Pilots who film and survey from the air need a 7-inch first-person-view quadcopter that lifts useful equipment and survives rough field use. They fly in daylight and dry weather, from open ground with no landing pad. Crashes are routine, so a pilot must be able to change a broken arm in the field with hand tools, without taking the electronics apart.

It must work with what the pilots already own:
- a six-cell, 8 Ah pack: 21.6 V nominal, 25.2 V full, 0.87 kg, with an XT60 plug
- two pack straps, 20 mm wide and 2 mm thick
- 915 MHz control transmitters and 5.8 GHz analogue video goggles

The maker is a small workshop in light machining and electronics. It winds no coils and cannot mould plastic with knife-thin edges. It plans 1,500 aircraft a year.

| Need | Target or limit |
|---|---|
| Payload besides the pack | 1.0 kg |
| Hover with that payload | 14 min |
| Top speed without payload | 100 km/h |
| Control range, clear line of sight | 10 km |
| Full thrust of one rotor, for corrections | 25 N |
| Lasting draw at 25.2 V | 1,160 W |
| Pack current in bursts | 80 A at most |
| Length × width × height, propellers turning, no pack | 410 × 450 × 145 mm at most |
| Mass without pack | 630 g at most |
| Camera angle, set by hand | level to 35° up |
| Air temperature | −15 to 40 °C |
| Works cost without pack | €260 |

The designer's answer:

**What the rotors must lift**

The loaded aircraft weighs 0.576 + 0.87 + 1.0 = 2.45 kg, or 24 N: 6 N a rotor. Through four 178 mm discs, ideal hover power is about 240 W. At an estimated 46% overall efficiency that is 520 W, or 24 A at 21.6 V. Fourteen minutes then take 5.6 Ah, 70% of the pack.

The frame's worst flight load is 25 N upward at one arm's end.

**Decisions**

1. **Rotor spacing: 187 mm fore and aft, 227 mm across.** A 187 mm square would be compact, but its discs would come within 5 mm of the centre line and strike the body. A 227 mm square fits the size limit, but its arms are 13 mm longer and bend about 40% more. The chosen rectangle leaves 9 mm between fore and aft discs and 49 mm across.

2. **Propeller pitch: 3.5 inches.** At 21,500 rpm, 88.9 mm of pitch advances 31.9 m/s, or 115 km/h. A 3-inch pitch gives only 98 km/h, before any slip. The three-blade propellers are bought, because their trailing edges are 0.2 to 0.3 mm thick.

3. **Direct-drive outrunners.** At 1,300 rpm per volt, a motor gives 60/(2π × 1,300) = 7.3 mN m per ampere: 0.15 N m lasting at 20 A and just over 0.30 N m peak at 42 A. The propeller takes an estimated 0.30 N m at 25 N, so loaded hover needs 0.30 × 6/25 = 0.07 N m. A gearbox would add mass and wear for torque we don't need.

4. **Our own motor metalwork round a bought wound stator.** Complete motors would be less work, but bases, bells and shafts are small lathe jobs, and our own stock then supplies the spares. Both bearing seats are bored in one chucking, because the magnets clear the stator by only 0.2 mm. The steel flux ring is pressed on the aluminium bell with 0.029 to 0.070 mm of interference. At −15 °C the aluminium shrinks 0.012 mm more than the steel, which still leaves 0.017 mm at standstill; spinning takes less than 0.002 mm of that.

5. **Four separate arms between two plates.** A one-piece frame has fewer screws, but one broken corner scraps it. Each arm is held by two M3 screws. The stack screws are countersunk under the main plate, so an arm slides out beneath them. One outline serves all four corners, with two arms turned over.

6. **Carbon arms, phenolic plates.** Stiffness and strength decide the arms, and cost the plates. The arms are 6 mm thick. At the outer screw hole the stress is 25 N × 115 mm over 13.6 × 6²/6 mm³, or 35 MPa, and up to three times that at the hole's edge. Woven carbon stands about 500 MPa in bending, but phenolic laminate only 100 to 150 MPa, and its modulus is only 7 GPa: an arm of it would bend about 6 mm at full thrust, which may upset the flight control. Woven carbon and epoxy has about 50 GPa along its fibres, so the arm bends 6 × 7/50 = 0.8 mm. Carbon is dearer, and it conducts and screens radio, so the plates stay phenolic.

7. **A stepped body.** The 19 mm camera's case needs up to 23.9 mm of height as it tilts, so a 20 mm bay is too low. At the nose, 28.5 mm standoffs rise from the front plate, under the arms. At the tail, 20 mm standoffs rise from the main plate, over them. The stack studs end 17.6 mm above the main plate, leaving 2.4 mm for a 2 mm strap.

8. **Pack on top.** The aircraft lands on its belly, so a pack below would take each landing. A 2 mm rubber pad lifts the pack 0.35 mm over the middle screw heads.

9. **Camera held by friction.** Two side plates squeeze the case; a second screw in each plate's curved slot limits travel to 0 to 40°. The plates' shoulders are 0.08 mm taller than the standoffs, so the frame clamps them if cutting errors stay below that. The tab slots allow the router 0.1 mm, so each plate's height must be gauged before fitting.

10. **Two boards on a 30.5 mm pattern.** A single board would save a harness, but would put the gyro beside the power transistors. The four-channel speed controller lies below and the flight controller 6 mm above it, both on silicone grommets. The flight controller caps pack current at 80 A. Four rotors at full thrust would need 4 × 0.30 × 2,251 rad/s = 2.7 kW at the shafts, so they never reach 25 N together. The battery plug is rated for only 30 A lasting, so the flight controller also keeps a fading 30 s average of the current's square. When its root reaches 30 A, it trims the throttle common to all rotors, though never below hover. From loaded hover at 24 A, that leaves 80 A for about 1.7 s.

11. **Antennas on soft holders at the tail.** Rigid brackets would pass a crash into the antennas. The 915 MHz dipole has 75 mm legs. A sheath takes its soft lower leg down past the blades, and a rail on the rear tray holds it 4 mm clear of the nearest standoff.

**How the pieces are made**

- Plates and arms: routed from flat sheet, the arms along the weave and under water, because carbon dust conducts and harms the lungs. Slots for square tabs have relieved corners, because the cutter is round.
- Standoffs: turned from 6061 bar and anodised.
- Motor bases and bells: 7075, turned then milled. Flux rings: turned mild steel. Shafts: 420 stainless, turned, hardened and ground.
- Guards, tray and antenna holders: moulded TPU, with drafted walls. Printing 1,500 sets would tie up machines for far longer.
- Battery pad: die-cut EPDM.
- Boards: FR4, eight layers of heavy copper below and six layers above.
- Bought: wound stators, magnets, bearings, propellers, camera, transmitter, receiver, antennas, capacitor, plug and fasteners.

**Wires that must miss the blades and straps**

Three 18 AWG wires run along each arm under two ties, then below the raised ends of the side guards. Two 12 AWG battery leads are tied to a camera plate, which takes the pull. Camera, transmitter and receiver leads end in keyed plugs. The receiver's has a loop, so the top plate can be lifted before unplugging, once the two ties on the control antenna's lower leg are cut.

**Assembly**

1. Fit nuts, stack screws, rear standoffs, tray and transmitter to the main plate.
2. Add the arms, then the front plate with its standoffs, and clamp.
3. Build the motors, balance their rotors, screw them on and tie their wires.
4. Fit and solder the speed controller, capacitor and battery lead; add the flight controller.
5. Fit camera, side guards and video antenna mount.
6. Fit pad, receiver, mast and control antenna to the top plate; plug in and screw down.
7. Add the video antenna, tie it and the control antenna's lower leg, test, then fit the propellers.

To change an arm, remove two clamp screws, four motor screws and two ties. The motor stays on its wires.

**Check against the brief**

| Target | Verdict |
|---|---|
| 1.0 kg payload | to be tested; hover needs 6 N a rotor |
| 14 min hover | to be tested; estimate uses 70% of the pack |
| 100 km/h | to be tested; pitch speed 115 km/h |
| 10 km control range | to be tested |
| 25 N from one rotor | to be tested |
| 1,160 W lasting | not reached: the plug's 30 A × 25.2 V gives 756 W; the motors' estimate, 46 A × 25.2 V, is to be tested. Still open: pack and aircraft need a plug rated for 46 A lasting in place of the brief's XT60, or the target must drop to 756 W. The buyer must agree to either, which we haven't asked yet |
| 80 A bursts | to be tested; limited by the flight controller |
| Size | met: 365 × 405 × 128 mm, limit 410 × 450 × 145 mm |
| Mass | met by calculation: 576 g, limit 630 g; the first aircraft must be weighed |
| Camera angle | met: 0 to 40° |
| −15 to 40 °C | to be tested; ring fit holds by calculation |
| Arm change in the field | met: six screws, two ties |
| €260 | not costed; laminate plates, one arm outline and bought stators serve it, but carbon arms add to it; a priced parts list must settle it |
| Pack, straps and radios | met: XT60, 2.4 mm strap way, 915 MHz and 5.8 GHz |

**Where I expect trouble**

- The phenolic plates that clamp the arms also give a little, which the 0.8 mm leaves out. A flight test must show that the control stays steady.
- The speed controller has no heat sink and relies on moving air. I estimate 85 to 115 °C at lasting load; if a test in 40 °C air exceeds its parts' ratings, it needs a heat sink. Its switching peaks also need measuring.
- The XT60 is sold as a 60 A plug, but its maker rates it for only 30 A lasting, and the flight controller holds the pack's rms current to that. Its heating at 46 A needs testing, and 80 A must stay brief: the heating test must also confirm the 30 s average. Loaded hover at 24 A fits within the limit, but top speed may not last.
- The control antenna's tuning beside the frame, with an aluminium standoff 4 mm from its lower leg and a carbon arm within 20 mm, is unproven. Its match must be measured in place, and the legs trimmed or the rail moved to suit.
- There is no fuse or switch; pulling the plug isolates the pack. Until then the pack would feed a short, so a fuse for the positive lead must be chosen before release.
- Rotor balancing is an extra bench job, and bearing shields are the motors' only seals.

design.py (build123d, millimetres) builds the pieces and their assembly, and ends with product, the parts list, where each made piece names the folder of its shop programs. Its other words: bodies: what moves as one, the first standing still; joins: how the copies of a body hold; joints: a tree, each at 0 in the pose drawn; holds_by: the pair that keeps a setting, or hand, or load; stops: copies that meet at the end of a range; cables: drawn only; order: each copy with the way it comes from, and how far; show: about six seconds of the product at work; carries: the load of its use; yearly: how many are made in a year; spec: the ratings, loads, sizes and flows of such a product; drives: what moves each axis; tools: tool points with their payload; balances: it walks, flies, swims or balances; tolerances: datums, sizes and fits that matter, by piece. Part 1 of 2:

FILE: design.py
"""7-inch FPV quadcopter. X points to the nose, Y to the left; it stands on the screw heads under its front plate."""

import math

from build123d import *


# Rotor centres, and the signs of their quadrants
MOTOR_X, MOTOR_Y = 93.5, 113.5
ROTORS = {"rear right": (-1, -1), "front right": (1, -1), "front left": (1, 1), "rear left": (-1, 1)}
BLADE_ANGLES = (37, 19, 100, 79)
REACH = math.hypot(MOTOR_X, MOTOR_Y)
ARM_ANGLE = math.degrees(math.atan2(MOTOR_Y, MOTOR_X))

# Thicknesses and levels of the frame
LOWER_T, ARM_T, TOP_T, PAD_T = 2.5, 6, 2, 2
HEAD_H = 1.65  # ISO 7380 M3
BAY_H = 20
FRONT_Z = HEAD_H
ARM_Z = FRONT_Z + LOWER_T
MAIN_Z = ARM_Z + ARM_T
DECK_Z = MAIN_Z + LOWER_T
TOP_Z = DECK_Z + BAY_H
ROOF_Z = TOP_Z + TOP_T
NOSE_H = TOP_Z - ARM_Z

# Hole patterns, each given on the left side
M2_CLEAR, M3_CLEAR = 2.2, 3.2
SUNK_HEAD_D, SUNK_BY = 6.72, 0.09  # ISO 10642 M3; the heads lie under the main plate's face, so the arms slide out past them
COUNTERSINK_D = SUNK_HEAD_D + 2 * SUNK_BY
PRESS_NUT_HOLE, PRESS_NUT_D, PRESS_NUT_H, PRESS_NUT_SHANK, KNURL_TEETH = 4.2, 6, 1, 2, 18  # M3 broaching nut for laminate
KNURL_D = PRESS_NUT_HOLE + 0.1  # the teeth are 4.6 across, and cut the rest of their way
FRONT_POSTS = [(72, 12), (31, 12)]
REAR_POSTS = [(-31, 12), (-70.5, 13)]
OUTER_BOLT = (20, 24.5)
INNER_BOLT = (12, 6.5)
STACK = 30.5  # standard 30.5 mm flight stack
VTX_X, VTX_PITCH = -50.5, 20  # standard 20 mm transmitter pattern
MOTOR_PCD, MOTOR_RELIEF = 19, 8.5  # standard 19 mm motor pattern
POST_D, POST_THREAD, POST_CHAMFER = 5, 8, 0.2

# Outlines as (x, y, corner radius); those that start and end on y = 0 are mirrored
TOP_EDGE = [(61, 0, 0), (61, 8.3, 8), (75.5, 8.3, 3), (75.5, 15.3, 3.5), (34, 15.3, 25), (19, 22.3, 6), (3, 17.3, 30), (-15, 23.3, 6), (-30, 15.3, 25),
            (-60, 15.3, 40), (-74.5, 17.3, 3.5), (-74.5, 8, 1.5), (-66, 5, 3), (-66, 0, 0)]
PAD_EDGE = [(37, 0, 1.5), (27, 9, 2), (26.5, 16.5, 2), (19, 21, 6), (3, 16.3, 30), (-15, 22, 6), (-26, 16, 2), (-26, 9.5, 2.5), (-31.5, 7.5, 3), (-38, 14.3, 4),
            (-64.5, 14.3, 1.5), (-65, 7, 1), (-65.5, 0, 0)]
PAD_WINDOWS = [[(-65, 9.3, 1), (-57, 3.5, 2), (-45, 3.5, 2), (-35.5, 9.3, 1)],
               [(-22, 11.5, 1), (-11, 3.8, 2), (0.5, 3.8, 2), (11, 12.5, 1), (-4, 12, 20), (-14.5, 16.5, 1.5)],
               [(8.5, 4, 1), (26, 4, 1), (21.5, 12.5, 1)]]
PAD_DIAMOND = [(-41, 0, 1), (-25, 6, 1.5), (-16.5, 0, 1)]
NOSE_WINDOW = [(39.5, 0, 1), (50, 7.5, 2.5), (53.5, 5.5, 2), (53.5, 0, 0)]
FRONT_EDGE = [(76.5, 0, 60), (75, 15.3, 3), (40, 15.3, 35), (20.5, 31.5, 5), (0, 14, 5), (-23, 33, 5), (-26.5, 21, 10), (-17, 0, 8)]
FRONT_WINDOW = [(44, 0, 1), (58.5, 7, 2), (62.5, 0, 5)]
FRONT_TIE_WINDOW = [(35, 3.5, 1), (42, 3.5, 1.5), (47, 7.4, 1), (35, 7.4, 1)]
FRONT_VENT = [(20, 0, 1), (28, 6, 1), (28, 0, 0)]
MAIN_EDGE = [(16.5, 0, 6), (26, 21, 10), (24, 32, 4.5), (0, 21.5, 35), (-21, 31.3, 5), (-37, 15.5, 22), (-62, 15.5, 20), (-74.5, 17.5, 3.5), (-74.5, 0, 0)]
MAIN_WINDOWS = [[(-69, 0, 5), (-64, 7, 2), (-50, 0, 1)], [(-35, 0, 0), (-35, 7, 1.5), (-24, 0, 1.5)]]
MAIN_VENT = [(-55, 8, 1), (-49, 3.5, 1.5), (-41, 3.5, 1), (-45, 8, 1.5)]

# Arm, from the motor's axis outward
NECK, SHANK = (-26, 5.8), (-100, 7.7)
ARM_EDGE = [(23.5, 0, 5), (7, 12.2, 3), (0, 10.3, 10), (-8, 12.5, 4), (-19, 5.6, 20), (*NECK, 0), (*SHANK, 0), (-111, 8.5, 10)]
ARM_ROOT = [(22, 13, 10), (15, 0, 1), (7.5, 0, 1), (7, 6.5, 3), (11.5, 26.5, 10)]  # about the frame's centre; neighbours butt on y = 0
TIP_HOLE_X, TIP_HOLE_D = 13.5, 5.5
TIE_STATIONS = (-55, -98)

# Camera and its plates
CAMERA_X, CAMERA_Z, CAMERA_TILT, TILT_RANGE = 60.5, 20, 20, 40
CAMERA_W, CAMERA_BACK, CAMERA_FRONT, CAMERA_TAP = 19, 8, 6.5, 5  # standard 19 mm micro camera
LENS_D, LENS_END, GLASS_D = 13.5, 15, 6.5
GUIDE_R = 4.5  # second side screw, in a curved slot
CHEEK_T = 2
CHEEK_Y = (CAMERA_W + CHEEK_T) / 2
TAB_XS, TAB_W, TAB_RELIEF = (39, 63.5), 5, 1.7
TAB_PLAY = 0.3  # all round each tab: 0.1 for the sheet, 0.1 for half the camera's width and 0.1 for the router
SLOT_L, SLOT_W = TAB_W + 2 * TAB_PLAY, CHEEK_T + 2 * TAB_PLAY
DOG_BONE_R, DOG_BONE_IN = 0.8, 0.55  # the cutter runs into each corner of a slot
SHOULDER_W, SHOULDER_NIP = 2.5, 0.04  # the shoulders stand proud of the standoffs at both ends, so the frame's screws clamp the plates
SHOULDER_XS = [x + way * (TAB_W / 2 + TAB_RELIEF + SHOULDER_W) for x, way in zip(TAB_XS, (1, -1))]
RELIEF_X, RELIEF_ZS, RELIEF_D = 38.5, (17.5, 28.5), 3  # a tie through two holes takes the pull on the leads
RELIEF_Z = sum(RELIEF_ZS) / 2
CHEEK_BACK, CHEEK_FRONT = 35, 68.3
CHEEK_NOTCH = [(SHOULDER_XS[0], TOP_Z - 1.5, 1), (42, 28.5, 2), (42, 16.5, 3), (55, 16.5, 3), (55, 26, 4), (SHOULDER_XS[1], TOP_Z - 1.5, 2)]
CHEEK_ARCH = [(SHOULDER_XS[0], 11, 3), (SHOULDER_XS[1], 11, 3)]

# 2806.5 motor; heights from the top of the arm
BASE_D, BASE_T = 25.4, 4
SCALLOP_R, SCALLOP_AT = 6.5, 14.7
TUBE_D, TUBE_TOP, STEP_D, TUBE_BORE = 14, 15, 16, 10.6
BEARING_D, BEARING_W, BEARING_BORE = 12, 4, 6  # MR126ZZ
JOURNAL_D = BEARING_BORE - 0.01  # a push fit: the rotor lifts off once its keeper screw is out
INNER_RING_D = 7.6
BEARING_ZS = (1.5, TUBE_TOP - BEARING_W)
STATOR_D, STATOR_H, STATOR_Z, SLOTS = 28, 6.5, 6.75, 12
YOKE_D, TOOTH_W, SHOE_T, SHOE_GAP = 16.6, 2.2, 0.8, 1.5
COIL_H = 10.2
POLES, MAGNET_H, MAGNET_ARC, AIR_GAP = 14, 7, 20, 0.2
RING_D, RING_Z, RING_TOP = 33.2, 4.6, 15.7
RING_WALL = 1.4  # carries the magnets' flux below the steel's knee
RING_BORE = RING_D - 2 * RING_WALL
SPIGOT_Z, SPIGOT_BORE = STATOR_Z + (STATOR_H + MAGNET_H) / 2, 28.8  # the magnets butt on the spigot's end
COMB_W, COMB_H, COMB_ANGLE = 1.35, 1.5, (MAGNET_ARC + 360 / POLES) / 2  # a tooth stands between each two magnets
BELL_RIM, BELL_SHOULDER = 16.2, (15.6, 17)
HUB_Z, HUB_BORE, SEAT_Z, SEAT_D, BELL_FLOOR_D = 17, 6, 20.5, 13, 12
SPOKES, SPOKE_W, VENT_IN, VENT_OUT, VENT_R = 8, 1.6, 7.3, 14.3, 1.1
COLLAR_D, SHAFT_Z, SHAFT_TOP, PROP_SHAFT_D, THREAD_Z, SHAFT_TAP = 7.4, 0.7, 35.5, 5, 26, 6.5
SHAFT_SHOULDER, SHAFT_TIP, TIP_BORE, TIP_DEPTH = SEAT_Z - 0.2, 0.6, 2.5, 3
KEEPER_D, KEEPER_T = 7.8, 0.8
GLUE, LEAD = 0.04, 0.3  # bond line on the diameter, lead-in
SEAT_BORE, HUB_SEAT_D, SPIGOT_D = BEARING_D - 0.015, HUB_BORE + 0.03, RING_BORE + 0.07  # press fits

# Standard 7 x 3.5 inch three-blade propeller, sold in pairs of both hands
PROP_PITCH, BLADES, INCIDENCE, STEEPEST = 88.9, 3, 2.5, 31
PROP_HUB_D, PROP_HUB_H, PROP_BORE, DRAFT = 13, 7, 5.1, 1  # fits the standard M5 motor shaft
CORE_R, CORE_D, CORE_DEPTH = 4.5, 1.8, 5.5  # pockets from below, between the blades, keep the hub from sinking
CAMBER = 0.035
ROOT_ANGLE, ROOT_TWIST = 14, 1  # degrees, and degrees a millimetre: the root flattens to fit the hub
# Radius, chord, lead, height, thickness, trailing edge. The root flares into the hub; the outer blade is a tenth of its chord thick
BLADE = [(3.2, 11, 0, 3.2, 4.8, 3.2), (6, 10.8, 0.3, 3.2, 4.2, 2.2), (10, 12.4, 0.6, 3.2, 3.3, 1.2), (15, 16, 0.7, 3.3, 2.7, 0.6), (23, 19.5, 0.6, 3.4, 2.2, 0.3), (33, 19.5, 0.5, 3.5, 1.9, 0.3),
         (45, 17.5, 0.3, 3.6, 1.7, 0.3), (60, 14.5, 0.2, 3.6, 1.35, 0.25), (73, 11.6, 0, 3.5, 1.05, 0.2), (82, 9.3, -0.2, 3.4, 0.85, 0.2), (86.5, 7.2, -0.6, 3.3, 0.65, 0.2), (88.8, 4.4, -1.4, 3.1, 0.45, 0.2)]
# Share of the chord, share of the thickness: a NACA four-digit section, whose tail tapers evenly to the trailing edge
AEROFOIL = [(0, 0), (0.02, 0.47), (0.1, 0.78), (0.3, 1), (0.6, 0.76), (0.8, 0.43), (0.93, 0.16), (1, 0)]
NUT_FLANGE, NUT_AF, NUT_HEX, NUT_H = 11.8, 8, 3.6, 5.5  # low flanged lock nut, M5

# Flight stack
BOARD_T, BOARD_HOLE, BOARD_R = 1.6, 4, 4
STACK_NUT_H, GROMMET_D, GROMMET_LIP, LONG_LIP = 2.4, 6, 2, 3  # the long lips meet, and leave room for the motor wires
GROMMET_H = GROMMET_LIP + BOARD_T + LONG_LIP
GROMMET_Z = DECK_Z + STACK_NUT_H
ESC_Z = GROMMET_Z + GROMMET_LIP
FC_Z = ESC_Z + BOARD_T + 2 * LONG_LIP
ESC_L, ESC_W, ESC_TAB = 41, 43, (26, 11)
FC_L, FC_W = 41, 39
PHASE_XS, PHASE_Y, PHASE_HOLE = (10.2, 6.2, 2.2), 19.4, 1.6
BATTERY_PAD, BATTERY_HOLE, CAP_PAD, CAP_HOLE = (22.3, 3.8), 3.2, (24.6, 1.9), 0.9
SOCKET_X, SOCKET, HARNESS_LOOP = -18.2, (4.3, 10, 2.9), 10.5  # JST SH, 8 ways
WIRE_PITCH, WIRE_PAD_X, WIRE_HOLE = 1.4, 18.8, 0.6
CAMERA_PADS = [(WIRE_PAD_X, 5 + k * WIRE_PITCH) for k in range(3)]
VTX_PADS = [(-WIRE_PAD_X, 6.6 + k * WIRE_PITCH) for k in range(4)]
RX_PADS = [(x, -y) for x, y in VTX_PADS]
CAP_D, CAP_L, CAP_PITCH, CAP_X = 12.5, 20, 5, 38

# Guards and antenna holders
GUARD_T, RING_OD, RING_GRIP = 1.8, 8, 0.25
STRAP_WAY = 3  # over the guards and the stack, for two straps of 20 x 2 between the middle standoffs
GUARD_H = BAY_H - STRAP_WAY
COVER_SLOPE = math.tan(math.radians(DRAFT))
HOLDER_SLOPE = 1.5 * COVER_SLOPE  # on faces that lean
GUARD_Y, GUARD_KNEE, GUARD_SKIRT, GUARD_ARCH_Z, USB_NOTCH = 23, 20, 15, 17.5, 14
TRAY_T, TRAY_Y, TRAY_TOP, TRAY_WALL, TRAY_FLOOR, TRAY_DRAFT = 2, 19.5, 29.5, (-57.5, -35.5), (-64, -36), 0.6
TRAY_STRAP = 4  # ties the sleeves and the rail to the floor
RAIL_XS, RAIL_Y, RAIL_W, RAIL_H = (-72, -48), 21, 5, 4
LEG_RISE, LEG_TIE_XS = 0.2, (-69.7, -60.5)  # the leg's middle stands over the rail's top, so two ties press it into the groove
VTX_SIZE = (30, 24, 6.5)  # a short case, which lies between the standoffs
VTX_Z = DECK_Z + TRAY_T
RX_SIZE, RX_X, RX_Y = (18, 11, 3.5), -48, -9.8
PAD_GAP = [(RX_X + i * 1.5, y, 0) for i, y in ((-1, -8), (1, -8), (1, -16), (-1, -16))]  # the receiver's tie lies below the pad's face
VIDEO = Location((-76, 0, ROOF_Z), (0, -34, 0))  # z runs up the video antenna
MOUNT_W, MOUNT_BACK, MOUNT_SIDE, MOUNT_TAPER, MOUNT_TOP, MOUNT_R = 12.4, 4.2, 1, 2.2, 19.5, 1.2
MOUNT_RING_H, MOUNT_TIE, MOUNT_TIE_TURN = 6, 13.5, 60
MOUNT_BAR = [(-68, 0, 0), (-68, 4, 0), (-67, 6, 0), (-67, 13, 0), (-73.5, 15.5, 0), (-78.5, 11, 2), (-78.5, 0, 0)]
SMA_THREAD, SMA_PITCH, SMA_AF, SMA_L, SMA_GRIP, SMA_Z = 6.35, 0.706, 7.94, 8, 5, -3.5  # standard SMA, 1/4-36, with 5/16 inch hexagons
SHELF, SHELF_Z, JACK_NUT_H, JACK_KEY = 2, -7, 1.6, 1.6
# An 8 mm open spanner with a head of 17 x 2.5 slides onto the jack's nut from behind, and swings 30 degrees each way
SPANNER_W, SPANNER_H, SPANNER_FLARE, WING_X = 18, 2.8, 25, -72.5  # it passes under a wing behind WING_X, and over the bar in front of it
SHUT_OFF = 4  # degrees; the mould's halves meet on these faces of the spanner's way
SPINE = [(4, 0, 0), (4, 1, 0), (8, 5, 0), (8, 0, 0)]  # the channel's foot is open each side of this, for the tips of the jaws
SMA_POCKET, CLAMP_Z = 9.6, SMA_Z + SMA_L + SMA_GRIP + 0.5  # the plug's hexagon turns in the pocket, and rises clear of its thread
STEM_D, CAP_Z, ANTENNA_CAP = 4.5, 95.5, (16.5, 12.5)
MAST_LEAN = 28
MAST = Location((-78.5, REAR_POSTS[1][1], ROOF_Z), (0, -MAST_LEAN, 0))  # z runs up the mast's front face
MAST_W, MAST_T, MAST_H, MAST_DEPTH, MAST_SHELF_Z, MAST_R = 10, 3, 43, 12, 20, 1.8
FOOT_T, FOOT_LIP, WASHER_D, WASHER_T = 2.5, 1.8, 7, 0.5
RIBS, RIB_Z, RIB_PITCH, RIB_R, RIB_ARC, RIB_W, RIB_H = 9, 7.5, 2.4, 4, 70, 1.5, 0.6
FEED_Z, FEED_HOLE, BARB = 31, 4.5, 0.35
FEED = (MAST * Pos(-MAST_T / 2, 0, FEED_Z + 1)).position
DIPOLE_X, DIPOLE_D, DIPOLE_NECK, DIPOLE_TIP = -8.5, 2.2, 3.6, (3.2, 16)
DIPOLE = MAST * Pos(X=DIPOLE_X)
DIPOLE_LEG = 75  # a quarter wave at 915 MHz in sleeved wire
SHEATH_W, SHEATH_BACK, SHEATH_BORE, SHEATH_SLIT = 6.4, -11, DIPOLE_D + 0.2, 1.4  # leads the soft lower leg down through the plane of the blades
DIPOLE_DROP, DIPOLE_BEND, LEG_KNEE_X = 34, 8, -76.5  # under the sheath the leg bends forward onto the tray's rail

# Wiring
PHASE_D, LEAD_D, SIGNAL_D = 2.2, 4, 0.9
SIGNAL_NOSE, SIGNAL_BACK, SIGNAL_KEY = (3, 5, 1.9), (2, 6, 2.7), 0.8  # JST SH, 4 ways at 1 mm
CAMERA_SOCKET = Pos(-CAMERA_BACK, 3.5, 5.5)  # x runs into each socket
VTX_SOCKET = Pos(VTX_SIZE[0] / 2 - 2.2, 0, VTX_SIZE[2]) * Rot(Y=90)
RX_SOCKET = Pos(5, RX_SIZE[1] / 2, -RX_SIZE[2] / 2) * Rot(Z=-90)
LEAD_BUNDLE = 5.5  # the battery leads cross their tie at a slant
TIE_W, TIE_T, TIE_HEAD = 2.5, 0.9, (3.6, 4.4, 4.4)
SLEEVE_X, SLEEVE_L, SLEEVE_T = -28, 10, 0.3
XT60_W, XT60_H, XT60_L, XT60_COVER, XT60_PINS = 15.6, 8.1, 16, 8, 7.2  # Amass XT60H
PLUG_DIP, PLUG_HEADING, PLUG_XY = 24, -26, (108.5, -53.5)
PLUG = Pos(*PLUG_XY, (XT60_L + XT60_COVER) * math.sin(math.radians(PLUG_DIP)) + XT60_H / 2 * math.cos(math.radians(PLUG_DIP))) * Rot(Z=PLUG_HEADING) * Rot(Y=PLUG_DIP)

UP = (Align.CENTER, Align.CENTER, Align.MIN)
DOWN = (Align.CENTER, Align.CENTER, Align.MAX)


def both_sides(points):
    return [(x, side * y) for x, y in points for side in (-1, 1)]


def four_corners(x, y):
    return [(i * x, j * y) for i, j in ROTORS.values()]


def flipped(corners):
    return [(x, -y, r) for x, y, r in reversed(corners)]


def whole(half):
    """The outline of which the left half is given."""
    return [c for c in half if c[1] or c[2]] + flipped(half[1:-1])


def outline(corners, plane=Plane.XY):
    with BuildSketch(plane) as sketch:
        with BuildLine():
            FilletPolyline([c[:2] for c in corners], radius=[c[2] for c in corners], close=True)
        make_face()
    return sketch.sketch


def section(points):
    """A half section (radius, height) to revolve about Z."""
    with BuildSketch(Plane.XZ) as sketch:
        with BuildLine():
            Polyline(points, close=True)
        make_face()
    return sketch.sketch


def polar(r, angle):
    return r * math.cos(math.radians(angle)), r * math.sin(math.radians(angle))


def on_arm(x, y):
    """A point of the frame's front left quadrant, in the coordinates of the arm."""
    p = Vector(x, y).rotate(Axis.Z, -ARM_ANGLE)
    return p.X - REACH, p.Y


def arm_half_width(x):
    return NECK[1] + (SHANK[1] - NECK[1]) * (x - NECK[0]) / (SHANK[0] - NECK[0])


ARM_BOLTS = four_corners(*OUTER_BOLT) + four_corners(*INNER_BOLT)
STACK_HOLES = four_corners(STACK / 2, STACK / 2)
VTX_HOLES = [(VTX_X + x, y) for x, y in four_corners(VTX_PITCH / 2, VTX_PITCH / 2)]
MOTOR_HOLES = [polar(MOTOR_PCD / 2, 45 + 90 * k) for k in range(4)]
TAB_SLOTS = both_sides([(x, CHEEK_Y) for x in TAB_XS])
SHARED_WINDOWS = PAD_WINDOWS + [flipped(w) for w in PAD_WINDOWS] + [whole(PAD_DIAMOND)]


# ---- Frame


def tab_slots():
    with BuildSketch() as slots:
        with Locations(TAB_SLOTS):
            Rectangle(SLOT_L, SLOT_W)
            with Locations(four_corners(SLOT_L / 2 - DOG_BONE_IN, SLOT_W / 2 - DOG_BONE_IN)):
                Circle(DOG_BONE_R)
    return slots.sketch


def make_top_plate():
    with BuildPart() as plate:
        extrude(outline(whole(TOP_EDGE)), TOP_T, dir=(0, 0, 1))
        for window in SHARED_WINDOWS + [whole(NOSE_WINDOW)]:
            extrude(outline(window), TOP_T, both=True, mode=Mode.SUBTRACT)
        extrude(tab_slots(), TOP_T, mode=Mode.SUBTRACT)
        with Locations(both_sides(FRONT_POSTS + REAR_POSTS)):
            Hole(M3_CLEAR / 2)
    return plate.part


def make_battery_pad():
    with BuildPart() as pad:
        extrude(outline(whole(PAD_EDGE)), PAD_T, dir=(0, 0, 1))
        for window in SHARED_WINDOWS + [PAD_GAP]:
            extrude(outline(window), PAD_T, both=True, mode=Mode.SUBTRACT)
    return pad.part


def make_front_plate():
    with BuildPart() as plate:
        extrude(outline(whole(FRONT_EDGE)), LOWER_T, dir=(0, 0, 1))
        for window in (whole(FRONT_WINDOW), whole(FRONT_VENT), FRONT_TIE_WINDOW, flipped(FRONT_TIE_WINDOW)):
            extrude(outline(window), LOWER_T, both=True, mode=Mode.SUBTRACT)
        extrude(tab_slots(), LOWER_T, mode=Mode.SUBTRACT)
        with Locations(ARM_BOLTS + both_sides(FRONT_POSTS)):
            Hole(M3_CLEAR / 2)
        with Locations(STACK_HOLES):  # a key reaches the stack screws
            Hole(M3_CLEAR / 2)
    return plate.part


def make_main_plate():
    with BuildPart() as plate:
        extrude(outline(whole(MAIN_EDGE)), LOWER_T, dir=(0, 0, 1))
        for window in (*map(whole, MAIN_WINDOWS), MAIN_VENT, flipped(MAIN_VENT)):
            extrude(outline(window), LOWER_T, both=True, mode=Mode.SUBTRACT)
        with Locations(ARM_BOLTS):
            Hole(PRESS_NUT_HOLE / 2)
        with Locations(both_sides(REAR_POSTS)):
            Hole(M3_CLEAR / 2)
        with Locations([Pos(x, y) * Rot(X=180) for x, y in STACK_HOLES]):
            CounterSinkHole(M3_CLEAR / 2, COUNTERSINK_D / 2, counter_sink_angle=90)
        with Locations(VTX_HOLES):
            Hole(M2_CLEAR / 2)
    return plate.part


def make_arm():
    """One shape serves all four corners: two are turned over."""
    root = [(*on_arm(x, y), r) for x, y, r in reversed(ARM_ROOT)]
    with BuildPart() as arm:
        extrude(outline(ARM_EDGE + root + flipped(ARM_EDGE[1:])), ARM_T / 2, both=True)
        with Locations(MOTOR_HOLES + [on_arm(*OUTER_BOLT), on_arm(*INNER_BOLT)]):
            Hole(M3_CLEAR / 2)
        with Locations(on_arm(STACK / 2, STACK / 2)):  # a key passes to the stack screw
            Hole(M3_CLEAR / 2)
        with Locations((TIP_HOLE_X, 0)):
            Hole(TIP_HOLE_D / 2)
        Hole(MOTOR_RELIEF / 2)
    return arm.part


def cheek_end(z, way, bay):
    """The upper or the lower edge of a camera plate, from back to front: a tab and a shoulder each side of the bay."""
    (back, front), tip, seat, half = TAB_XS, z + way * TOP_T, z + way * SHOULDER_NIP, TAB_W / 2
    return [(CHEEK_BACK, z - way * 3, 1), (back - half, z - way, 1), (back - half, tip, 0.4), (back + half, tip, 0.4), (back + half, seat, 0), (SHOULDER_XS[0], seat, 0), *bay,
            (SHOULDER_XS[1], seat, 0), (front - half, seat, 0), (front - half, tip, 0.4), (front + half, tip, 0.4), (front + half, z - way, 1), (CHEEK_FRONT, z - way * 4, 1)]


def make_camera_plate():
    """Lies flat, with its y as the height over the floor."""
    with BuildPart() as plate:
        with BuildSketch():
            add(outline(cheek_end(ARM_Z, -1, CHEEK_ARCH) + cheek_end(TOP_Z, 1, CHEEK_NOTCH)[::-1]))
            with Locations([(x + way * (TAB_W + TAB_RELIEF) / 2, z) for x, way in zip(TAB_XS, (1, -1)) for z in (ARM_Z - SHOULDER_NIP, TOP_Z + SHOULDER_NIP)]):
                Circle(TAB_RELIEF / 2, mode=Mode.SUBTRACT)
            SlotArc(Edge.make_circle(GUIDE_R, Plane((CAMERA_X, CAMERA_Z, 0)), 0, TILT_RANGE), M2_CLEAR, mode=Mode.SUBTRACT)
        extrude(amount=CHEEK_T / 2, both=True)
        with Locations((CAMERA_X, CAMERA_Z)):
            Hole(M2_CLEAR / 2)
        with Locations([(RELIEF_X, z) for z in RELIEF_ZS]):
            Hole(RELIEF_D / 2)
    return plate.part


def standoff(length):
    with BuildPart() as post:
        Cylinder(POST_D / 2, length, align=UP)
        chamfer(post.edges().filter_by(GeomType.CIRCLE), POST_CHAMFER)
        Hole(2.5 / 2)
        with Locations(Plane.XY.offset(length), Plane.YX):  # M3 at each end
            Hole(3 / 2, POST_THREAD)
    return post.part


def make_short_standoff():
    return standoff(BAY_H)


def make_long_standoff():
    return standoff(NOSE_H)


# ---- Guards and antenna holders


def guard():
    """Shields the left side of the stack; the motor wires pass under its ends, and its front ring runs down the standoff to the front plate."""
    x, y = FRONT_POSTS[1]
    sleeve = GUARD_H + DECK_Z - ARM_Z
    with BuildPart() as shield:
        for z, slim in ((0, 2 * GUARD_H * COVER_SLOPE), (GUARD_H, 0)):
            with BuildSketch(Plane.XY.offset(z)):
                with BuildLine():
                    FilletPolyline((x - 0.5, y + 3), (GUARD_KNEE, GUARD_Y), (-GUARD_KNEE, GUARD_Y), (0.5 - x, y + 3), radius=12)
                trace(line_width=GUARD_T - slim)
        loft()
        with Locations((-x, y)):
            Cone(RING_OD / 2 - GUARD_H * COVER_SLOPE, RING_OD / 2, GUARD_H, align=UP)
        arch = GUARD_ARCH_Z - DECK_Z
        for side in (-1, 1):
            corners = [(GUARD_SKIRT - 1, 0, 0), (x + RING_OD, 0, 0), (x + RING_OD, arch, 0), (GUARD_SKIRT + 1, arch, 2)]
            extrude(outline([(side * u, z, r) for u, z, r in corners], Plane.XZ), 2 * GUARD_Y, both=True, mode=Mode.SUBTRACT)
        with Locations((x, y, GUARD_H)):
            Cone(RING_OD / 2 - sleeve * COVER_SLOPE, RING_OD / 2, sleeve, align=DOWN)
        with Locations((x, y), (-x, y)):
            Hole((POST_D - RING_GRIP) / 2)
    return shield.part


def make_right_guard():
    with BuildPart() as shield:
        add(guard())
        mirror(about=Plane.XZ, mode=Mode.REPLACE)
    return shield.part


def usb_notch():
    w, z = USB_NOTCH / 2, FC_Z - DECK_Z - 3
    with BuildPart() as notch:
        extrude(outline([(-w - 0.5, GUARD_H, 0), (0.5 - w, z, 2), (w - 0.5, z, 2), (w + 0.5, GUARD_H, 0)], Plane.XZ.offset(-GUARD_Y)), 2, both=True)
    return notch.part


def make_left_guard():
    with BuildPart() as shield:
        add(guard())
        add(usb_notch(), mode=Mode.SUBTRACT)  # for the flight controller's USB-C plug and log card
    return shield.part


def make_rear_tray():
    """Its sleeves cover the rear standoffs, and its rail carries the control antenna's lower leg."""
    back, front = TRAY_WALL
    x, y = REAR_POSTS[1]
    height, sleeve = TRAY_TOP - DECK_Z, BAY_H - MOUNT_RING_H
    lean, inner = height * math.tan(math.radians(TRAY_DRAFT)), TRAY_Y - TRAY_T
    half = [(inner, TRAY_T, 0.2), (inner + lean, height, 0), (TRAY_Y - lean, height, 0), (TRAY_Y, 0, 0)]
    with BuildPart() as tray:
        extrude(outline([(back, 0, 0), (front, 0, 0), (front - lean, height, 4), (back + lean, height, 1)], Plane.XZ), TRAY_Y, both=True)
        extrude(outline(half + [(-y, z, r) for y, z, r in reversed(half)], Plane.YZ), back, both=True, mode=Mode.INTERSECT)
        with BuildSketch():
            with Locations((sum(TRAY_FLOOR) / 2, 0)):
                RectangleRounded(TRAY_FLOOR[1] - TRAY_FLOOR[0], VTX_SIZE[1] + 3, 2)
            with Locations(both_sides([(x, y - TRAY_STRAP / 2)])):
                Rectangle(TRAY_FLOOR[0] - x + TRAY_STRAP, TRAY_STRAP, align=(Align.MIN, Align.CENTER))
            with Locations((sum(LEG_TIE_XS) / 2, y)):
                Rectangle(TRAY_STRAP, RAIL_Y - y, align=(Align.CENTER, Align.MIN))
        extrude(amount=TRAY_T)
        with BuildSketch():
            with Locations((sum(RAIL_XS) / 2, RAIL_Y)):
                RectangleRounded(RAIL_XS[1] - RAIL_XS[0], RAIL_W, 0.5)
        extrude(amount=RAIL_H, taper=DRAFT)
        with Locations((sum(RAIL_XS) / 2, RAIL_Y, RAIL_H + LEG_RISE)):
            Cylinder(DIPOLE_D / 2, RAIL_XS[1] - RAIL_XS[0], rotation=(0, 90, 0), mode=Mode.SUBTRACT)
        with Locations(both_sides([(x, y)])):
            Cone(RING_OD / 2, RING_OD / 2 - sleeve * COVER_SLOPE, sleeve, align=UP)
            Hole((POST_D - RING_GRIP) / 2)
        with Locations(VTX_HOLES):
            Hole(M2_CLEAR / 2)
    return tray.part


def horseshoe(width, flare):
    """Round in front; its sides run back with draft, then slant outward (flare 1) or inward (-1)."""
    r = width / 2
    half = [(0, r), (-MOUNT_SIDE, r + flare * MOUNT_SIDE * HOLDER_SLOPE), (-MOUNT_BACK, r + flare * MOUNT_TAPER)]
    with BuildSketch() as sketch:
        with BuildLine():
            Polyline(*half, *[(x, -y) for x, y in reversed(half)])
            ThreePointArc((0, -r), (r, 0), (0, r))
        make_face()
    return sketch.sketch


def keyhole(d):
    """A round seat, open to the back between two barbs with a lead-in of 20 degrees."""
    mouth = d / 2 - BARB
    half = [(0, mouth), (-d / 2, mouth), (-2 * d, mouth + 1.5 * d * math.tan(math.radians(20)))]
    with BuildSketch() as sketch:
        Circle(d / 2)
        Polygon(*half, *[(x, -y) for x, y in reversed(half)], align=None)
    return sketch.sketch


def under_wings():
    """The spanner's way on each side of the shelf; it is open downward, for the mould."""
    inner, outer, back = SMA_POCKET / 2, SPANNER_W / 2, WING_X - MOUNT_W
    corners = [(WING_X, inner, 0), (WING_X, outer, 0), (back, outer + MOUNT_W * math.tan(math.radians(SPANNER_FLARE)), 0), (back, inner, 0)]
    with BuildPart() as way:
        extrude(outline(corners, Plane.XY.offset(TOP_Z)), 2 * MOUNT_RING_H, dir=(0, 0, -1))
        draft(way.faces().filter_by(Plane.XY, reverse=True).sort_by(Axis.Y)[1:], Plane.XY.offset(TOP_Z), SHUT_OFF)
        draft(way.faces().sort_by(Axis.Y)[0], Plane.XY.offset(TOP_Z), DRAFT)  # along the shelf
        split(bisect_by=Plane(VIDEO).offset(SHELF_Z + SPANNER_H), keep=Keep.BOTTOM)
        mirror(about=Plane.XZ)
    return way.part


def over_bar():
    """The way of the jaws' tips on each side of the spine; it ends at the top plate's upper face."""
    with BuildPart() as way:
        with BuildSketch(Plane.XY.offset(ROOF_Z)):
            with Locations((WING_X - 0.2, 0)):
                Rectangle(MOUNT_W, SPANNER_W + 2 * MOUNT_RING_H * COVER_SLOPE, align=(Align.MIN, Align.CENTER))
        extrude(amount=-2 * MOUNT_RING_H, taper=DRAFT)
        split(bisect_by=Plane(VIDEO).offset(SHELF_Z))
        extrude(VIDEO * outline(whole(SPINE)), MOUNT_TOP, both=True, mode=Mode.SUBTRACT)
    return way.part


def make_antenna_mount():
    """Rings that stretch over the rear standoffs carry a leaning channel. The SMA jack is bolted to its shelf, and a tie draws its slit top onto the antenna's stem.
    The walls are open at the nut, for a spanner; two wings and a spine carry the channel past the opening."""
    x, y = REAR_POSTS[1]
    under = SHELF_Z - SHELF
    with BuildPart() as mount:
        with BuildSketch(Plane.XY.offset(TOP_Z - MOUNT_RING_H)):
            add(outline(whole(MOUNT_BAR)))
            with Locations((x, y), (x, -y)):
                Circle(RING_OD / 2)
        extrude(amount=MOUNT_RING_H, taper=DRAFT)
        with Locations(VIDEO * Pos(X=-MOUNT_BACK)):
            Box(MOUNT_W, SMA_POCKET + 2 * MOUNT_TAPER, 2 * MOUNT_TOP, align=(Align.MAX, Align.CENTER, Align.CENTER), mode=Mode.SUBTRACT)
        with Locations((x, y, TOP_Z), (x, -y, TOP_Z)):
            Hole((POST_D - RING_GRIP) / 2)
        extrude(VIDEO * Pos(Z=under - JACK_KEY) * horseshoe(MOUNT_W, -1), MOUNT_TOP - under + JACK_KEY)
        fillet(mount.faces().sort_by(Axis(VIDEO))[-1].edges(), MOUNT_R)
        extrude(VIDEO * Pos(Z=SHELF_Z) * horseshoe(SMA_POCKET, 1), CLAMP_Z - SHELF_Z, mode=Mode.SUBTRACT)
        add([under_wings(), over_bar()], mode=Mode.SUBTRACT)
        with Locations(VIDEO * Pos(Z=SHELF_Z)):  # joins the two ways beside the nut
            Box(SMA_THREAD, MOUNT_W, SPANNER_H, align=UP, mode=Mode.SUBTRACT)
        with Locations(VIDEO * Pos(Z=under)):  # two cheeks hold the flats of the jack's flange
            Box(2 * MOUNT_W, SMA_AF, MOUNT_RING_H, align=DOWN, mode=Mode.SUBTRACT)
        extrude(VIDEO * keyhole(SMA_THREAD), under, mode=Mode.SUBTRACT)
        extrude(VIDEO * keyhole(STEM_D - RING_GRIP), MOUNT_TOP, mode=Mode.SUBTRACT)
    return mount.part


def drafted_rib(front, back, width, flare):
    """Corners of a strip that widens (flare 1) or narrows (-1) to the back."""
    return whole([(front, 0, 0), (front, width / 2, 0), (back, width / 2 + flare * (front - back) * HOLDER_SLOPE, 0), (back, 0, 0)])


def make_antenna_mast():
    """A ribbed blade on a foot, whose lip fits round the top plate's ear so that it cannot swivel; two forks behind it hold the control antenna, and a sheath its lower leg."""
    x, y = REAR_POSTS[1]
    heel, half = MAST.position.X - 1, MAST_W / 2
    forks = [corner for top in (MAST_H, MAST_SHELF_Z + SHELF) for corner in ((-MAST_T, top, 0.4), (-MAST_DEPTH, top, 0.8), (-MAST_DEPTH, top - SHELF, 0.8), (-MAST_T, top - SHELF, 0.4))]
    knee = (MAST * Pos(-1, 0, RIB_Z - 1.5)).position
    sides = [(u - MAST_R, side * (half - abs(u) * HOLDER_SLOPE), 0) for side in (1, -1) for u in (side * MAST_H, 0, -side * MAST_H)]
    with BuildPart() as mast:
        extrude(MAST * outline([(0, -MAST_T, 0), (0, MAST_H, MAST_R), *forks[1:], (-MAST_T, -MAST_T, 0)], Plane.XZ), MAST_W, both=True)
        extrude(outline([(heel, y - half, 0), (x + half, y - half, 4), (x + half, y + half, 1), (heel, y + half, 0)], Plane.XY.offset(ROOF_Z)), FOOT_T, both=True)
        extrude(outline([(knee.X, knee.Z, 0), (heel, ROOF_Z + 1, 0), (x - WASHER_D / 2, ROOF_Z + FOOT_T - 0.5, 0)], Plane.XZ.offset(-y)), MAST_W, both=True)
        extrude(MAST * outline(sides), 2 * MAST_H, both=True, mode=Mode.INTERSECT)  # draft
        extrude(MAST * outline(drafted_rib(-MAST_R, SHEATH_BACK, SHEATH_W, -1)), MAST_SHELF_Z + SHELF / 2, dir=MAST.z_axis.direction)
        split(bisect_by=Plane.XY.offset(ROOF_Z - FOOT_LIP))
        extrude(outline(whole(TOP_EDGE), Plane.XY.offset(ROOF_Z)), TOP_T, dir=(0, 0, -1), mode=Mode.SUBTRACT)
        with BuildSketch(MAST * Plane.YZ.location):
            with Locations([(0, RIB_Z + RIB_R + k * RIB_PITCH) for k in range(RIBS)]):
                SlotArc(Edge.make_circle(RIB_R, Plane.XY, 270 - RIB_ARC / 2, 270 + RIB_ARC / 2), RIB_W)
        extrude(amount=RIB_H, taper=MAST_LEAN + 2 * DRAFT)
        extrude(DIPOLE * Pos(Z=MAST_SHELF_Z) * keyhole(DIPOLE_NECK), MAST_H, mode=Mode.SUBTRACT)
        extrude(DIPOLE * keyhole(SHEATH_BORE), MAST_SHELF_Z, mode=Mode.SUBTRACT)
        extrude(MAST * outline(drafted_rib(-MAST_T, DIPOLE_X, SHEATH_SLIT, 1)), MAST_SHELF_Z, dir=MAST.z_axis.direction, mode=Mode.SUBTRACT)  # cores the sheath out to two cheeks
        with Locations(FEED):
            Cylinder(FEED_HOLE / 2, 3 * MAST_T, rotation=(0, 90, 0), mode=Mode.SUBTRACT)
        with Locations((x, y, ROOF_Z)):
            Cylinder(M3_CLEAR / 2, FOOT_T, align=UP, mode=Mode.SUBTRACT)
    return mast.part


# ---- Motor and propeller


def make_motor_base():
    seat, bore, low, high = SEAT_BORE / 2, TUBE_BORE / 2, BEARING_ZS[0] + BEARING_W, BEARING_ZS[1]
    with BuildPart() as base:
        revolve(section([(seat + LEAD, 0), (BASE_D / 2, 0), (BASE_D / 2, BASE_T), (STEP_D / 2, BASE_T), (STEP_D / 2, STATOR_Z), (TUBE_D / 2, STATOR_Z),
                         (TUBE_D / 2, TUBE_TOP - LEAD), (TUBE_D / 2 - LEAD, TUBE_TOP), (seat + LEAD, TUBE_TOP), (seat, TUBE_TOP - LEAD),
                         (seat, high), (bore, high), (bore, low), (seat, low), (seat, LEAD)]))
        with PolarLocations(SCALLOP_AT, 4):  # ways for the wires and the air
            Hole(SCALLOP_R)
        with Locations(MOTOR_HOLES):  # M3
            Cylinder(3 / 2, BASE_T, align=UP, mode=Mode.SUBTRACT)
    return base.part


def bell_vents():
    with BuildSketch() as vents:
        Circle(VENT_OUT)
        Circle(VENT_IN, mode=Mode.SUBTRACT)
        with PolarLocations(VENT_OUT, SPOKES):
            Rectangle(2 * VENT_OUT, SPOKE_W, mode=Mode.SUBTRACT)
        fillet(vents.vertices(), VENT_R)
    return vents.sketch


def make_bell():
    bore, spigot = HUB_BORE / 2, SPIGOT_D / 2
    with BuildPart() as bell:
        revolve(section([(bore, SEAT_Z), (bore, HUB_Z + LEAD), (bore + LEAD, HUB_Z), (BELL_FLOOR_D / 2, HUB_Z), (SPIGOT_BORE / 2, RING_TOP), (SPIGOT_BORE / 2, SPIGOT_Z),
                         (spigot - LEAD / 2, SPIGOT_Z), (spigot, SPIGOT_Z + LEAD), (spigot, RING_TOP), (RING_D / 2, RING_TOP), (RING_D / 2, BELL_RIM), BELL_SHOULDER, (SEAT_D / 2, SEAT_Z)]))
        extrude(bell_vents(), SEAT_Z, mode=Mode.SUBTRACT)
        with BuildSketch(Plane.XY.offset(SPIGOT_Z)):
            with PolarLocations(SPIGOT_BORE / 2, POLES, COMB_ANGLE):
                Rectangle(4, COMB_W)
            Circle(spigot - LEAD / 2, mode=Mode.INTERSECT)
            Circle(SPIGOT_BORE / 2, mode=Mode.SUBTRACT)
        extrude(amount=-COMB_H)
    return bell.part


def make_flux_ring():
    with BuildPart() as ring:
        with Locations((0, 0, RING_Z)):
            Cylinder(RING_D / 2, RING_TOP - RING_Z, align=UP)
        Hole(RING_BORE / 2)
        chamfer(ring.faces().sort_by(Axis.Z)[-1].inner_wires().edges(), LEAD)
    return ring.part


def make_shaft():
    journal, seat, stud, shoulder = JOURNAL_D / 2, HUB_SEAT_D / 2, PROP_SHAFT_D / 2, SHAFT_SHOULDER
    with BuildPart() as shaft:
        revolve(section([(0, SHAFT_Z), (journal - LEAD, SHAFT_Z), (journal, SHAFT_Z + LEAD), (journal, TUBE_TOP), (COLLAR_D / 2, TUBE_TOP), (COLLAR_D / 2, HUB_Z),
                         (seat, HUB_Z), (seat, shoulder - LEAD), (seat - LEAD, shoulder), (stud, shoulder), (stud, SHAFT_TOP - SHAFT_TIP), (stud - SHAFT_TIP, SHAFT_TOP), (0, SHAFT_TOP)]))
        with Locations(Plane.YX.offset(-SHAFT_Z)):  # M3 for the keeper screw
            Hole(3 / 2, SHAFT_TAP)
            Hole(2.5 / 2, SHAFT_TAP + 1.5)
        with Locations((0, 0, SHAFT_TOP)):
            Hole(TIP_BORE / 2, TIP_DEPTH)
    return shaft.part


def blade_lines(row):
    """Points from the leading edge back along the upper and the lower face, for a blade that turns anticlockwise."""
    r, chord, lead, height, thick, tail = row
    angle = math.radians(min(math.degrees(math.atan(PROP_PITCH / (2 * math.pi * r))) + INCIDENCE, STEEPEST, ROOT_ANGLE + ROOT_TWIST * r))
    depths = [(f, (tail * f + (thick - tail * f) * w) / math.cos(angle)) for f, w in AEROFOIL]
    return [[Vector(r, lead + (0.5 - f) * chord * math.cos(angle), height + chord * ((0.5 - f) * math.sin(angle) + 4 * CAMBER * f * (1 - f)) + side * depth / 2)
             for f, depth in depths] for side in (1, -1)]


def blade():
    """Each section is one curve round the nose, closed by the land of the trailing edge."""
    steps, wires = [math.sqrt(f) for f, _ in AEROFOIL], []
    for row in BLADE:
        upper, lower = blade_lines(row)
        skin = Edge.make_spline(upper[:0:-1] + lower, parameters=[-s for s in steps[:0:-1]] + steps)
        wires.append(Wire([skin, Edge.make_line(lower[-1], upper[-1])]))
    return Solid.make_loft(wires)


def make_propeller_ccw():
    taper = PROP_HUB_H * math.tan(math.radians(DRAFT))
    with BuildPart() as prop:
        with Locations(Rot(Z=180 / BLADES)):
            Cone(PROP_HUB_D / 2, PROP_HUB_D / 2 - taper, PROP_HUB_H, align=UP)
        with PolarLocations(0, BLADES):
            add(blade())
        Hole(PROP_BORE / 2)
        with PolarLocations(CORE_R, BLADES, 180 / BLADES):
            Cone(CORE_D / 2, CORE_D / 2 - taper, CORE_DEPTH, align=UP, mode=Mode.SUBTRACT)
    return prop.part


def make_propeller_cw():
    with BuildPart() as prop:
        add(make_propeller_ccw())
        mirror(about=Plane.XZ, mode=Mode.REPLACE)
    return prop.part


# ---- Boards


def make_speed_controller():
    x, y = ESC_L / 2, ESC_W / 2
    with BuildPart() as board:
        extrude(outline(whole([(ESC_TAB[0], 0, 0), (*ESC_TAB, 1.5), (x, ESC_TAB[1], 1.5), (x, y, BOARD_R), (-x, y, BOARD_R), (-x, 0, 0)])), BOARD_T, dir=(0, 0, 1))
        with Locations(STACK_HOLES):
            Hole(BOARD_HOLE / 2)
        with Locations(both_sides([BATTERY_PAD])):
            Hole(BATTERY_HOLE / 2)
        with Locations([point for u in PHASE_XS for point in four_corners(u, PHASE_Y)]):
            Hole(PHASE_HOLE / 2)
        with Locations(both_sides([CAP_PAD])):
            Hole(CAP_HOLE / 2)
    return board.part


def make_flight_controller():
    with BuildPart() as board:
        with BuildSketch():
            RectangleRounded(FC_L, FC_W, BOARD_R)
        extrude(amount=BOARD_T)
        with Locations(STACK_HOLES):
            Hole(BOARD_HOLE / 2)
        with Locations(CAMERA_PADS + VTX_PADS + RX_PADS):
            Hole(WIRE_HOLE / 2)
    return board.part


# ---- Bought parts


def ring(outside, bore, height):
    with BuildPart() as part:
        Cylinder(outside / 2, height, align=UP)
        Hole(bore / 2)
    return part.part


def button_screw(length):
    with BuildPart() as screw:
        with BuildSketch(Plane.XZ):
            with BuildLine():
                Polyline((1.3, HEAD_H), (0, HEAD_H), (0, -length), (1.15, -length), (1.5, 0.35 - length), (1.5, 0), (2.85, 0), (2.85, 0.25))
                RadiusArc((2.85, 0.25), (1.3, HEAD_H), -3)
            make_face()
        revolve()
        with BuildSketch(Plane.XY.offset(HEAD_H)):
            RegularPolygon(1, 6, major_radius=False)
        extrude(amount=-1.1, mode=Mode.SUBTRACT)
    return screw.part


def countersunk_screw(length):
    with BuildPart() as screw:
        revolve(section([(0, 0), (0, -length), (1.15, -length), (1.5, 0.35 - length), (1.5, 1.5 - SUNK_HEAD_D / 2), (SUNK_HEAD_D / 2, 0)]))
        with BuildSketch():
            RegularPolygon(1, 6, major_radius=False)
        extrude(amount=-1.1, mode=Mode.SUBTRACT)
    return screw.part


def cap_screw(length):
    with BuildPart() as screw:
        Cylinder(1.9, 2, align=UP)
        Cylinder(1, length, align=DOWN)
        with BuildSketch(Plane.XY.offset(2)):
            RegularPolygon(0.75, 6, major_radius=False)
        extrude(amount=-1.1, mode=Mode.SUBTRACT)
    return screw.part


def hex_nut(height, across_flats=5.5, thread=3):
    with BuildPart() as nut:
        with BuildSketch():
            RegularPolygon(across_flats / 2, 6, major_radius=False)
            Circle(thread / 2, mode=Mode.SUBTRACT)
        extrude(amount=height)
    return nut.part


def make_press_nut():
    with BuildPart() as nut:
        Cylinder(KNURL_D / 2, PRESS_NUT_SHANK, align=DOWN)
        with PolarLocations(KNURL_D / 2, KNURL_TEETH):
            Box(0.2, 0.2, PRESS_NUT_SHANK, rotation=(0, 0, 45), align=DOWN, mode=Mode.SUBTRACT)
        Cylinder(PRESS_NUT_D / 2, PRESS_NUT_H, align=UP)
        Hole(3 / 2)
    return nut.part


def make_propeller_nut():
    with BuildPart() as nut:
        Cylinder(NUT_AF / 2 - 0.3, NUT_H, align=UP)
        fillet(nut.edges().sort_by(Axis.Z)[-1], 0.9)
        Cylinder(NUT_FLANGE / 2, 1, align=UP)
        with BuildSketch():
            RegularPolygon(NUT_AF / 2, 6, major_radius=False)
        extrude(amount=NUT_HEX)
        Hole(PROP_SHAFT_D / 2)
    return nut.part


def make_o_ring():
    with BuildPart() as part:
        Torus(BEARING_BORE / 2 + 0.5, 0.5)
    return part.part

def make_stator_core():
    with BuildPart() as core:
        with BuildSketch(Plane.XY.offset(STATOR_Z)):
            Circle(STATOR_D / 2)
            Circle(STATOR_D / 2 - SHOE_T, mode=Mode.SUBTRACT)
            with PolarLocations(STATOR_D / 2, SLOTS, 180 / SLOTS):
                Rectangle(3 * SHOE_T, SHOE_GAP, mode=Mode.SUBTRACT)
            with PolarLocations(0, SLOTS):
                Rectangle((STATOR_D - SHOE_T) / 2, TOOTH_W, align=(Align.MIN, Align.CENTER))
            Circle(YOKE_D / 2)
            Circle((TUBE_D + GLUE) / 2, mode=Mode.SUBTRACT)
        extrude(amount=STATOR_H)
    return core.part


def make_winding():
    middle, inner, outer = STATOR_Z + STATOR_H / 2, YOKE_D / 2 + 0.1, STATOR_D / 2 - SHOE_T - 0.4
    with BuildPart() as coil:
        for r, width, height in ((inner, 4.2, COIL_H - 1), (outer, 6, COIL_H)):
            with BuildSketch(Plane.YZ.offset(r)):
                with Locations((0, middle)):
                    RectangleRounded(width, height, 1.8)
        loft()
        with Locations((outer, 0, middle)):
            Box(outer, TOOTH_W, STATOR_H, mode=Mode.SUBTRACT)
    with BuildPart() as winding:
        with BuildSketch(Plane.XY.offset(STATOR_Z - 1.1)):  # crossovers from coil to coil
            Circle(inner + 1.3)
            Circle(inner + 0.5, mode=Mode.SUBTRACT)
        extrude(amount=0.8)
        with PolarLocations(0, SLOTS):
            add(coil.part)
    return winding.part


def make_magnet():
    inner, outer, z = STATOR_D / 2 + AIR_GAP, (RING_BORE - GLUE) / 2, SPIGOT_Z - MAGNET_H
    with BuildPart() as magnet:
        revolve(section([(inner, z), (outer, z), (outer, z + MAGNET_H), (inner, z + MAGNET_H)]), revolution_arc=MAGNET_ARC)
    return magnet.part


def make_grommet():
    with BuildPart() as grommet:
        Cylinder(GROMMET_D / 2, GROMMET_H, align=UP)
        with BuildSketch(Plane.XY.offset(GROMMET_LIP)):
            Circle(GROMMET_D / 2)
            Circle(BOARD_HOLE / 2, mode=Mode.SUBTRACT)
        extrude(amount=BOARD_T, mode=Mode.SUBTRACT)
        Hole(3 / 2)
    return grommet.part


def make_harness_socket():
    with BuildPart() as socket:
        Box(*SOCKET, align=UP)
        with Locations((-SOCKET[0] / 2, 0, SOCKET[2] / 2)):
            Box(6, SOCKET[1] - 1, SOCKET[2] - 1, mode=Mode.SUBTRACT)
    return socket.part


def make_harness_plug():
    with BuildPart() as plug:
        with Locations((-SOCKET[0] / 2, 0, SOCKET[2] / 2)):
            Box(3, SOCKET[1] - 0.96, SOCKET[2] - 1, align=(Align.MIN, Align.CENTER, Align.CENTER))
            Box(1.5, SOCKET[1], SOCKET[2] - 0.2, align=(Align.MAX, Align.CENTER, Align.CENTER))
    return plug.part


def signal_nose(tight=0):
    """What goes into a socket; a rib on one side keys it."""
    depth, width, height = SIGNAL_NOSE
    with BuildPart() as nose:
        Box(depth, width + tight, height, align=(Align.MIN, Align.CENTER, Align.CENTER))
        with Locations((depth / 2, width / 4, height / 2)):
            Box(depth, SIGNAL_KEY, SIGNAL_KEY)
    return nose.part


def make_signal_plug():
    with BuildPart() as plug:
        add(signal_nose(tight=0.04))
        Box(*SIGNAL_BACK, align=(Align.MAX, Align.CENTER, Align.CENTER))
    return plug.part


def make_capacitor():
    with BuildPart() as can:
        Cylinder(CAP_D / 2, CAP_L, rotation=(0, 90, 0))
        fillet(can.edges().filter_by(GeomType.CIRCLE), 0.8)
    return can.part


def make_camera_case():
    with BuildPart() as case:
        with BuildSketch(Plane.YZ.offset(-CAMERA_BACK)):
            RectangleRounded(CAMERA_W, CAMERA_W, 2)
        extrude(amount=CAMERA_BACK + CAMERA_FRONT)
        with Locations([Location((x, side * CAMERA_W / 2, 0), (-90 * side, 0, 0)) for x in (0, GUIDE_R) for side in (-1, 1)]):
            Hole(1, CAMERA_TAP)
        add(CAMERA_SOCKET * signal_nose(), mode=Mode.SUBTRACT)
    return case.part


def make_camera_lens():
    r = LENS_D / 2
    with BuildPart() as lens:
        revolve(section([(0, CAMERA_FRONT), (r + 0.5, CAMERA_FRONT), (r + 0.5, 8.5), (6, 8.5), (6, 10.5), (r, 10.5), (r, LENS_END - 0.5), (r - 0.5, LENS_END),
                         (GLASS_D / 2 + 1, LENS_END), (GLASS_D / 2, LENS_END - 0.8), (GLASS_D / 2, LENS_END - 2), (0, LENS_END - 2)]))
    return lens.part


def make_lens_glass():
    with BuildPart() as glass:
        with Locations((0, 0, LENS_END - 2)):
            Cylinder(GLASS_D / 2, 1.6, align=UP)
        fillet(glass.edges().sort_by(Axis.Z)[-1], 1.2)
    return glass.part


def make_video_transmitter():
    with BuildPart() as vtx:
        with BuildSketch():
            RectangleRounded(*VTX_SIZE[:2], 2)
        extrude(amount=VTX_SIZE[2])
        with Locations((0, 0, VTX_SIZE[2])):
            with GridLocations(0, 2.4, 1, 4):  # cooling fins
                Box(VTX_SIZE[0] - 8, 1.2, 2.4, mode=Mode.SUBTRACT)
            with Locations((9, 7)):  # MMCX socket
                Cylinder(2, 4, align=UP)
        with Locations(Plane.YX):
            with GridLocations(VTX_PITCH, VTX_PITCH, 2, 2):
                Hole(1, 5.5)
        add(VTX_SOCKET * signal_nose(), mode=Mode.SUBTRACT)
    return vtx.part


def make_receiver():
    with BuildPart() as receiver:
        Box(*RX_SIZE, align=DOWN)
        fillet(receiver.edges().filter_by(Axis.Z), 1)
        add(RX_SOCKET * signal_nose(), mode=Mode.SUBTRACT)
    return receiver.part


def make_video_antenna():
    """The plug is fast on the stiff stem, by which it is screwed on and off."""
    stem, top = STEM_D / 2, CAP_Z + ANTENNA_CAP[1]
    with BuildPart() as antenna:
        revolve(section([(0, SMA_Z), (stem, SMA_Z), (stem, CAP_Z - 4), (stem + 0.6, CAP_Z - 4), (stem + 0.6, CAP_Z), (ANTENNA_CAP[0] / 2, CAP_Z), (ANTENNA_CAP[0] / 2, top), (0, top)]))
        fillet(antenna.edges().filter_by(GeomType.CIRCLE).sort_by(SortBy.RADIUS)[-2:], 1)
        with Locations((0, 0, SMA_Z)):
            add(hex_nut(SMA_L, SMA_AF, STEM_D))
            Cylinder(SMA_THREAD / 2, SMA_GRIP + 0.6, align=UP, mode=Mode.SUBTRACT)
    return antenna.part


def make_sma_jack():
    under = SHELF_Z - SHELF
    with BuildPart() as jack:
        with Locations((0, 0, under)):
            Cylinder(SMA_THREAD / 2, SMA_Z + SMA_GRIP - under, align=UP)
            Box(6, 6, 7.5, align=DOWN)
        with BuildSketch(Plane.XY.offset(under)):
            RegularPolygon(SMA_AF / 2, 6, major_radius=False)
        extrude(amount=-2)
    return jack.part


def make_control_antenna():
    """Sold straight; the soft lower leg is drawn as it lies in the mast's sheath and on the tray's rail."""
    top = FEED_Z + DIPOLE_LEG
    on_rail = [(DIPOLE.inverse() * Pos(x, RAIL_Y, DECK_Z + RAIL_H + LEG_RISE)).position for x in (LEG_KNEE_X, RAIL_XS[1])]
    with BuildPart() as dipole:
        with Locations((0, 0, top)):
            Cylinder(DIPOLE_TIP[0] / 2, DIPOLE_TIP[1], align=DOWN)
        fillet(dipole.edges().sort_by(Axis.Z)[-1], 1.3)
        with Locations((0, 0, FEED_Z)):
            Cylinder(DIPOLE_D / 2, DIPOLE_LEG - DIPOLE_TIP[1], align=UP)
        with BuildLine() as way:
            FilletPolyline((0, 0, FEED_Z), (0, 0, FEED_Z - DIPOLE_DROP), *on_rail, radius=DIPOLE_BEND)
        with BuildSketch(Plane.XY.offset(FEED_Z)):
            Circle(DIPOLE_D / 2)
        sweep(path=way.wire().trim(0, DIPOLE_LEG / way.wire().length))
        with Locations((0, 0, MAST_SHELF_Z)):
            Cylinder(DIPOLE_NECK / 2, MAST_H - MAST_SHELF_Z + 1, align=UP)
        with BuildSketch(Plane.XY.offset(MAST_SHELF_Z + SHELF)):
            with Locations((1, 0)):
                RectangleRounded(8, 7, 2)
        extrude(amount=MAST_H - MAST_SHELF_Z - 2 * SHELF)
    return dipole.part


def xt60_outline(inset):
    w, h = XT60_W / 2 - inset, XT60_H / 2 - inset
    return outline([(w, -h, 0.5), (w, h, 0.5), (2.5 - w, h, 0.5), (-w, h - 2.5, 0.5), (-w, 2.5 - h, 0.5), (2.5 - w, -h, 0.5)], Plane.YZ.offset(XT60_COVER + (inset > 0) * XT60_L / 2))


def make_plug_body():
    with BuildPart() as body:
        extrude(xt60_outline(0), XT60_L, dir=(1, 0, 0))
        extrude(xt60_outline(0.8), XT60_L, dir=(1, 0, 0), mode=Mode.SUBTRACT)
        with Locations(both_sides([(XT60_COVER + XT60_L / 2, XT60_PINS / 2)])):
            Cylinder(1.8, XT60_L, rotation=(0, 90, 0), mode=Mode.SUBTRACT)
            with Locations((-XT60_L / 4, 0)):
                Cylinder(2.2, 2, rotation=(0, 90, 0), mode=Mode.SUBTRACT)
    return body.part


def make_plug_cover():
    with BuildPart() as cover:
        with BuildSketch(Plane.YZ):
            RectangleRounded(XT60_W - 0.4, XT60_H - 0.2, 3)
        extrude(amount=XT60_COVER)
        fillet(cover.edges().group_by(Axis.X)[0], 1)
    return cover.part


def make_plug_pin():
    with BuildPart() as pin:
        with BuildSketch(Plane.YZ.offset(XT60_COVER)):
            Circle(1.8)
            Circle(0.7, mode=Mode.SUBTRACT)
        extrude(amount=XT60_L - 1)
        with Locations((XT60_COVER + XT60_L / 4, 0)):
            Cylinder(2.2, 2, rotation=(0, 90, 0))
    return pin.part


def make_lead_sleeve():
    with BuildPart() as sleeve:
        with BuildSketch(Plane.YZ):
            SlotOverall(3 * PHASE_D + 2 * SLEEVE_T, PHASE_D + 2 * SLEEVE_T)
            SlotOverall(3 * PHASE_D, PHASE_D, mode=Mode.SUBTRACT)
        extrude(amount=SLEEVE_L)
    return sleeve.part


def cable_tie(inside, head):
    """A tie drawn tight round an outline in the YZ plane, with its head at (y, z) and its tail cut off."""
    with BuildPart() as tie:
        with BuildSketch(Plane.YZ):
            add(inside)
            offset(amount=TIE_T)
            with Locations(head):
                RectangleRounded(TIE_HEAD[0], TIE_HEAD[1], 0.5)
            add(inside, mode=Mode.SUBTRACT)
        extrude(amount=TIE_W / 2, both=True)
        with BuildSketch(Plane.YZ):
            with Locations(head):
                RectangleRounded(TIE_HEAD[0], TIE_HEAD[1], 0.5)
        extrude(amount=TIE_HEAD[2] / 2, both=True)
    return tie.part


def arm_tie(x):
    w, top = arm_half_width(x - TIE_W / 2), 1.5 * PHASE_D
    return cable_tie(outline([(w, -ARM_T, 0), (w, 0, 0), (top, PHASE_D, 2), (-top, PHASE_D, 2), (-w, 0, 0), (-w, -ARM_T, 0)]), (w + TIE_HEAD[0] / 2 + 0.3, -ARM_T + 1))


def make_outer_arm_tie():
    return arm_tie(TIE_STATIONS[0])


def make_inner_arm_tie():
    return arm_tie(TIE_STATIONS[1])


def make_capacitor_tie():
    r = CAP_D / 2
    return cable_tie(outline([(r, CAP_D, r - 0.01), (-r, CAP_D, r - 0.01), (-r, 0, 0), (-FRONT_TIE_WINDOW[0][1], -LOWER_T, 0), (FRONT_TIE_WINDOW[0][1], -LOWER_T, 0), (r, 0, 0)]),
                     (r + 0.3, CAP_D + 0.7))
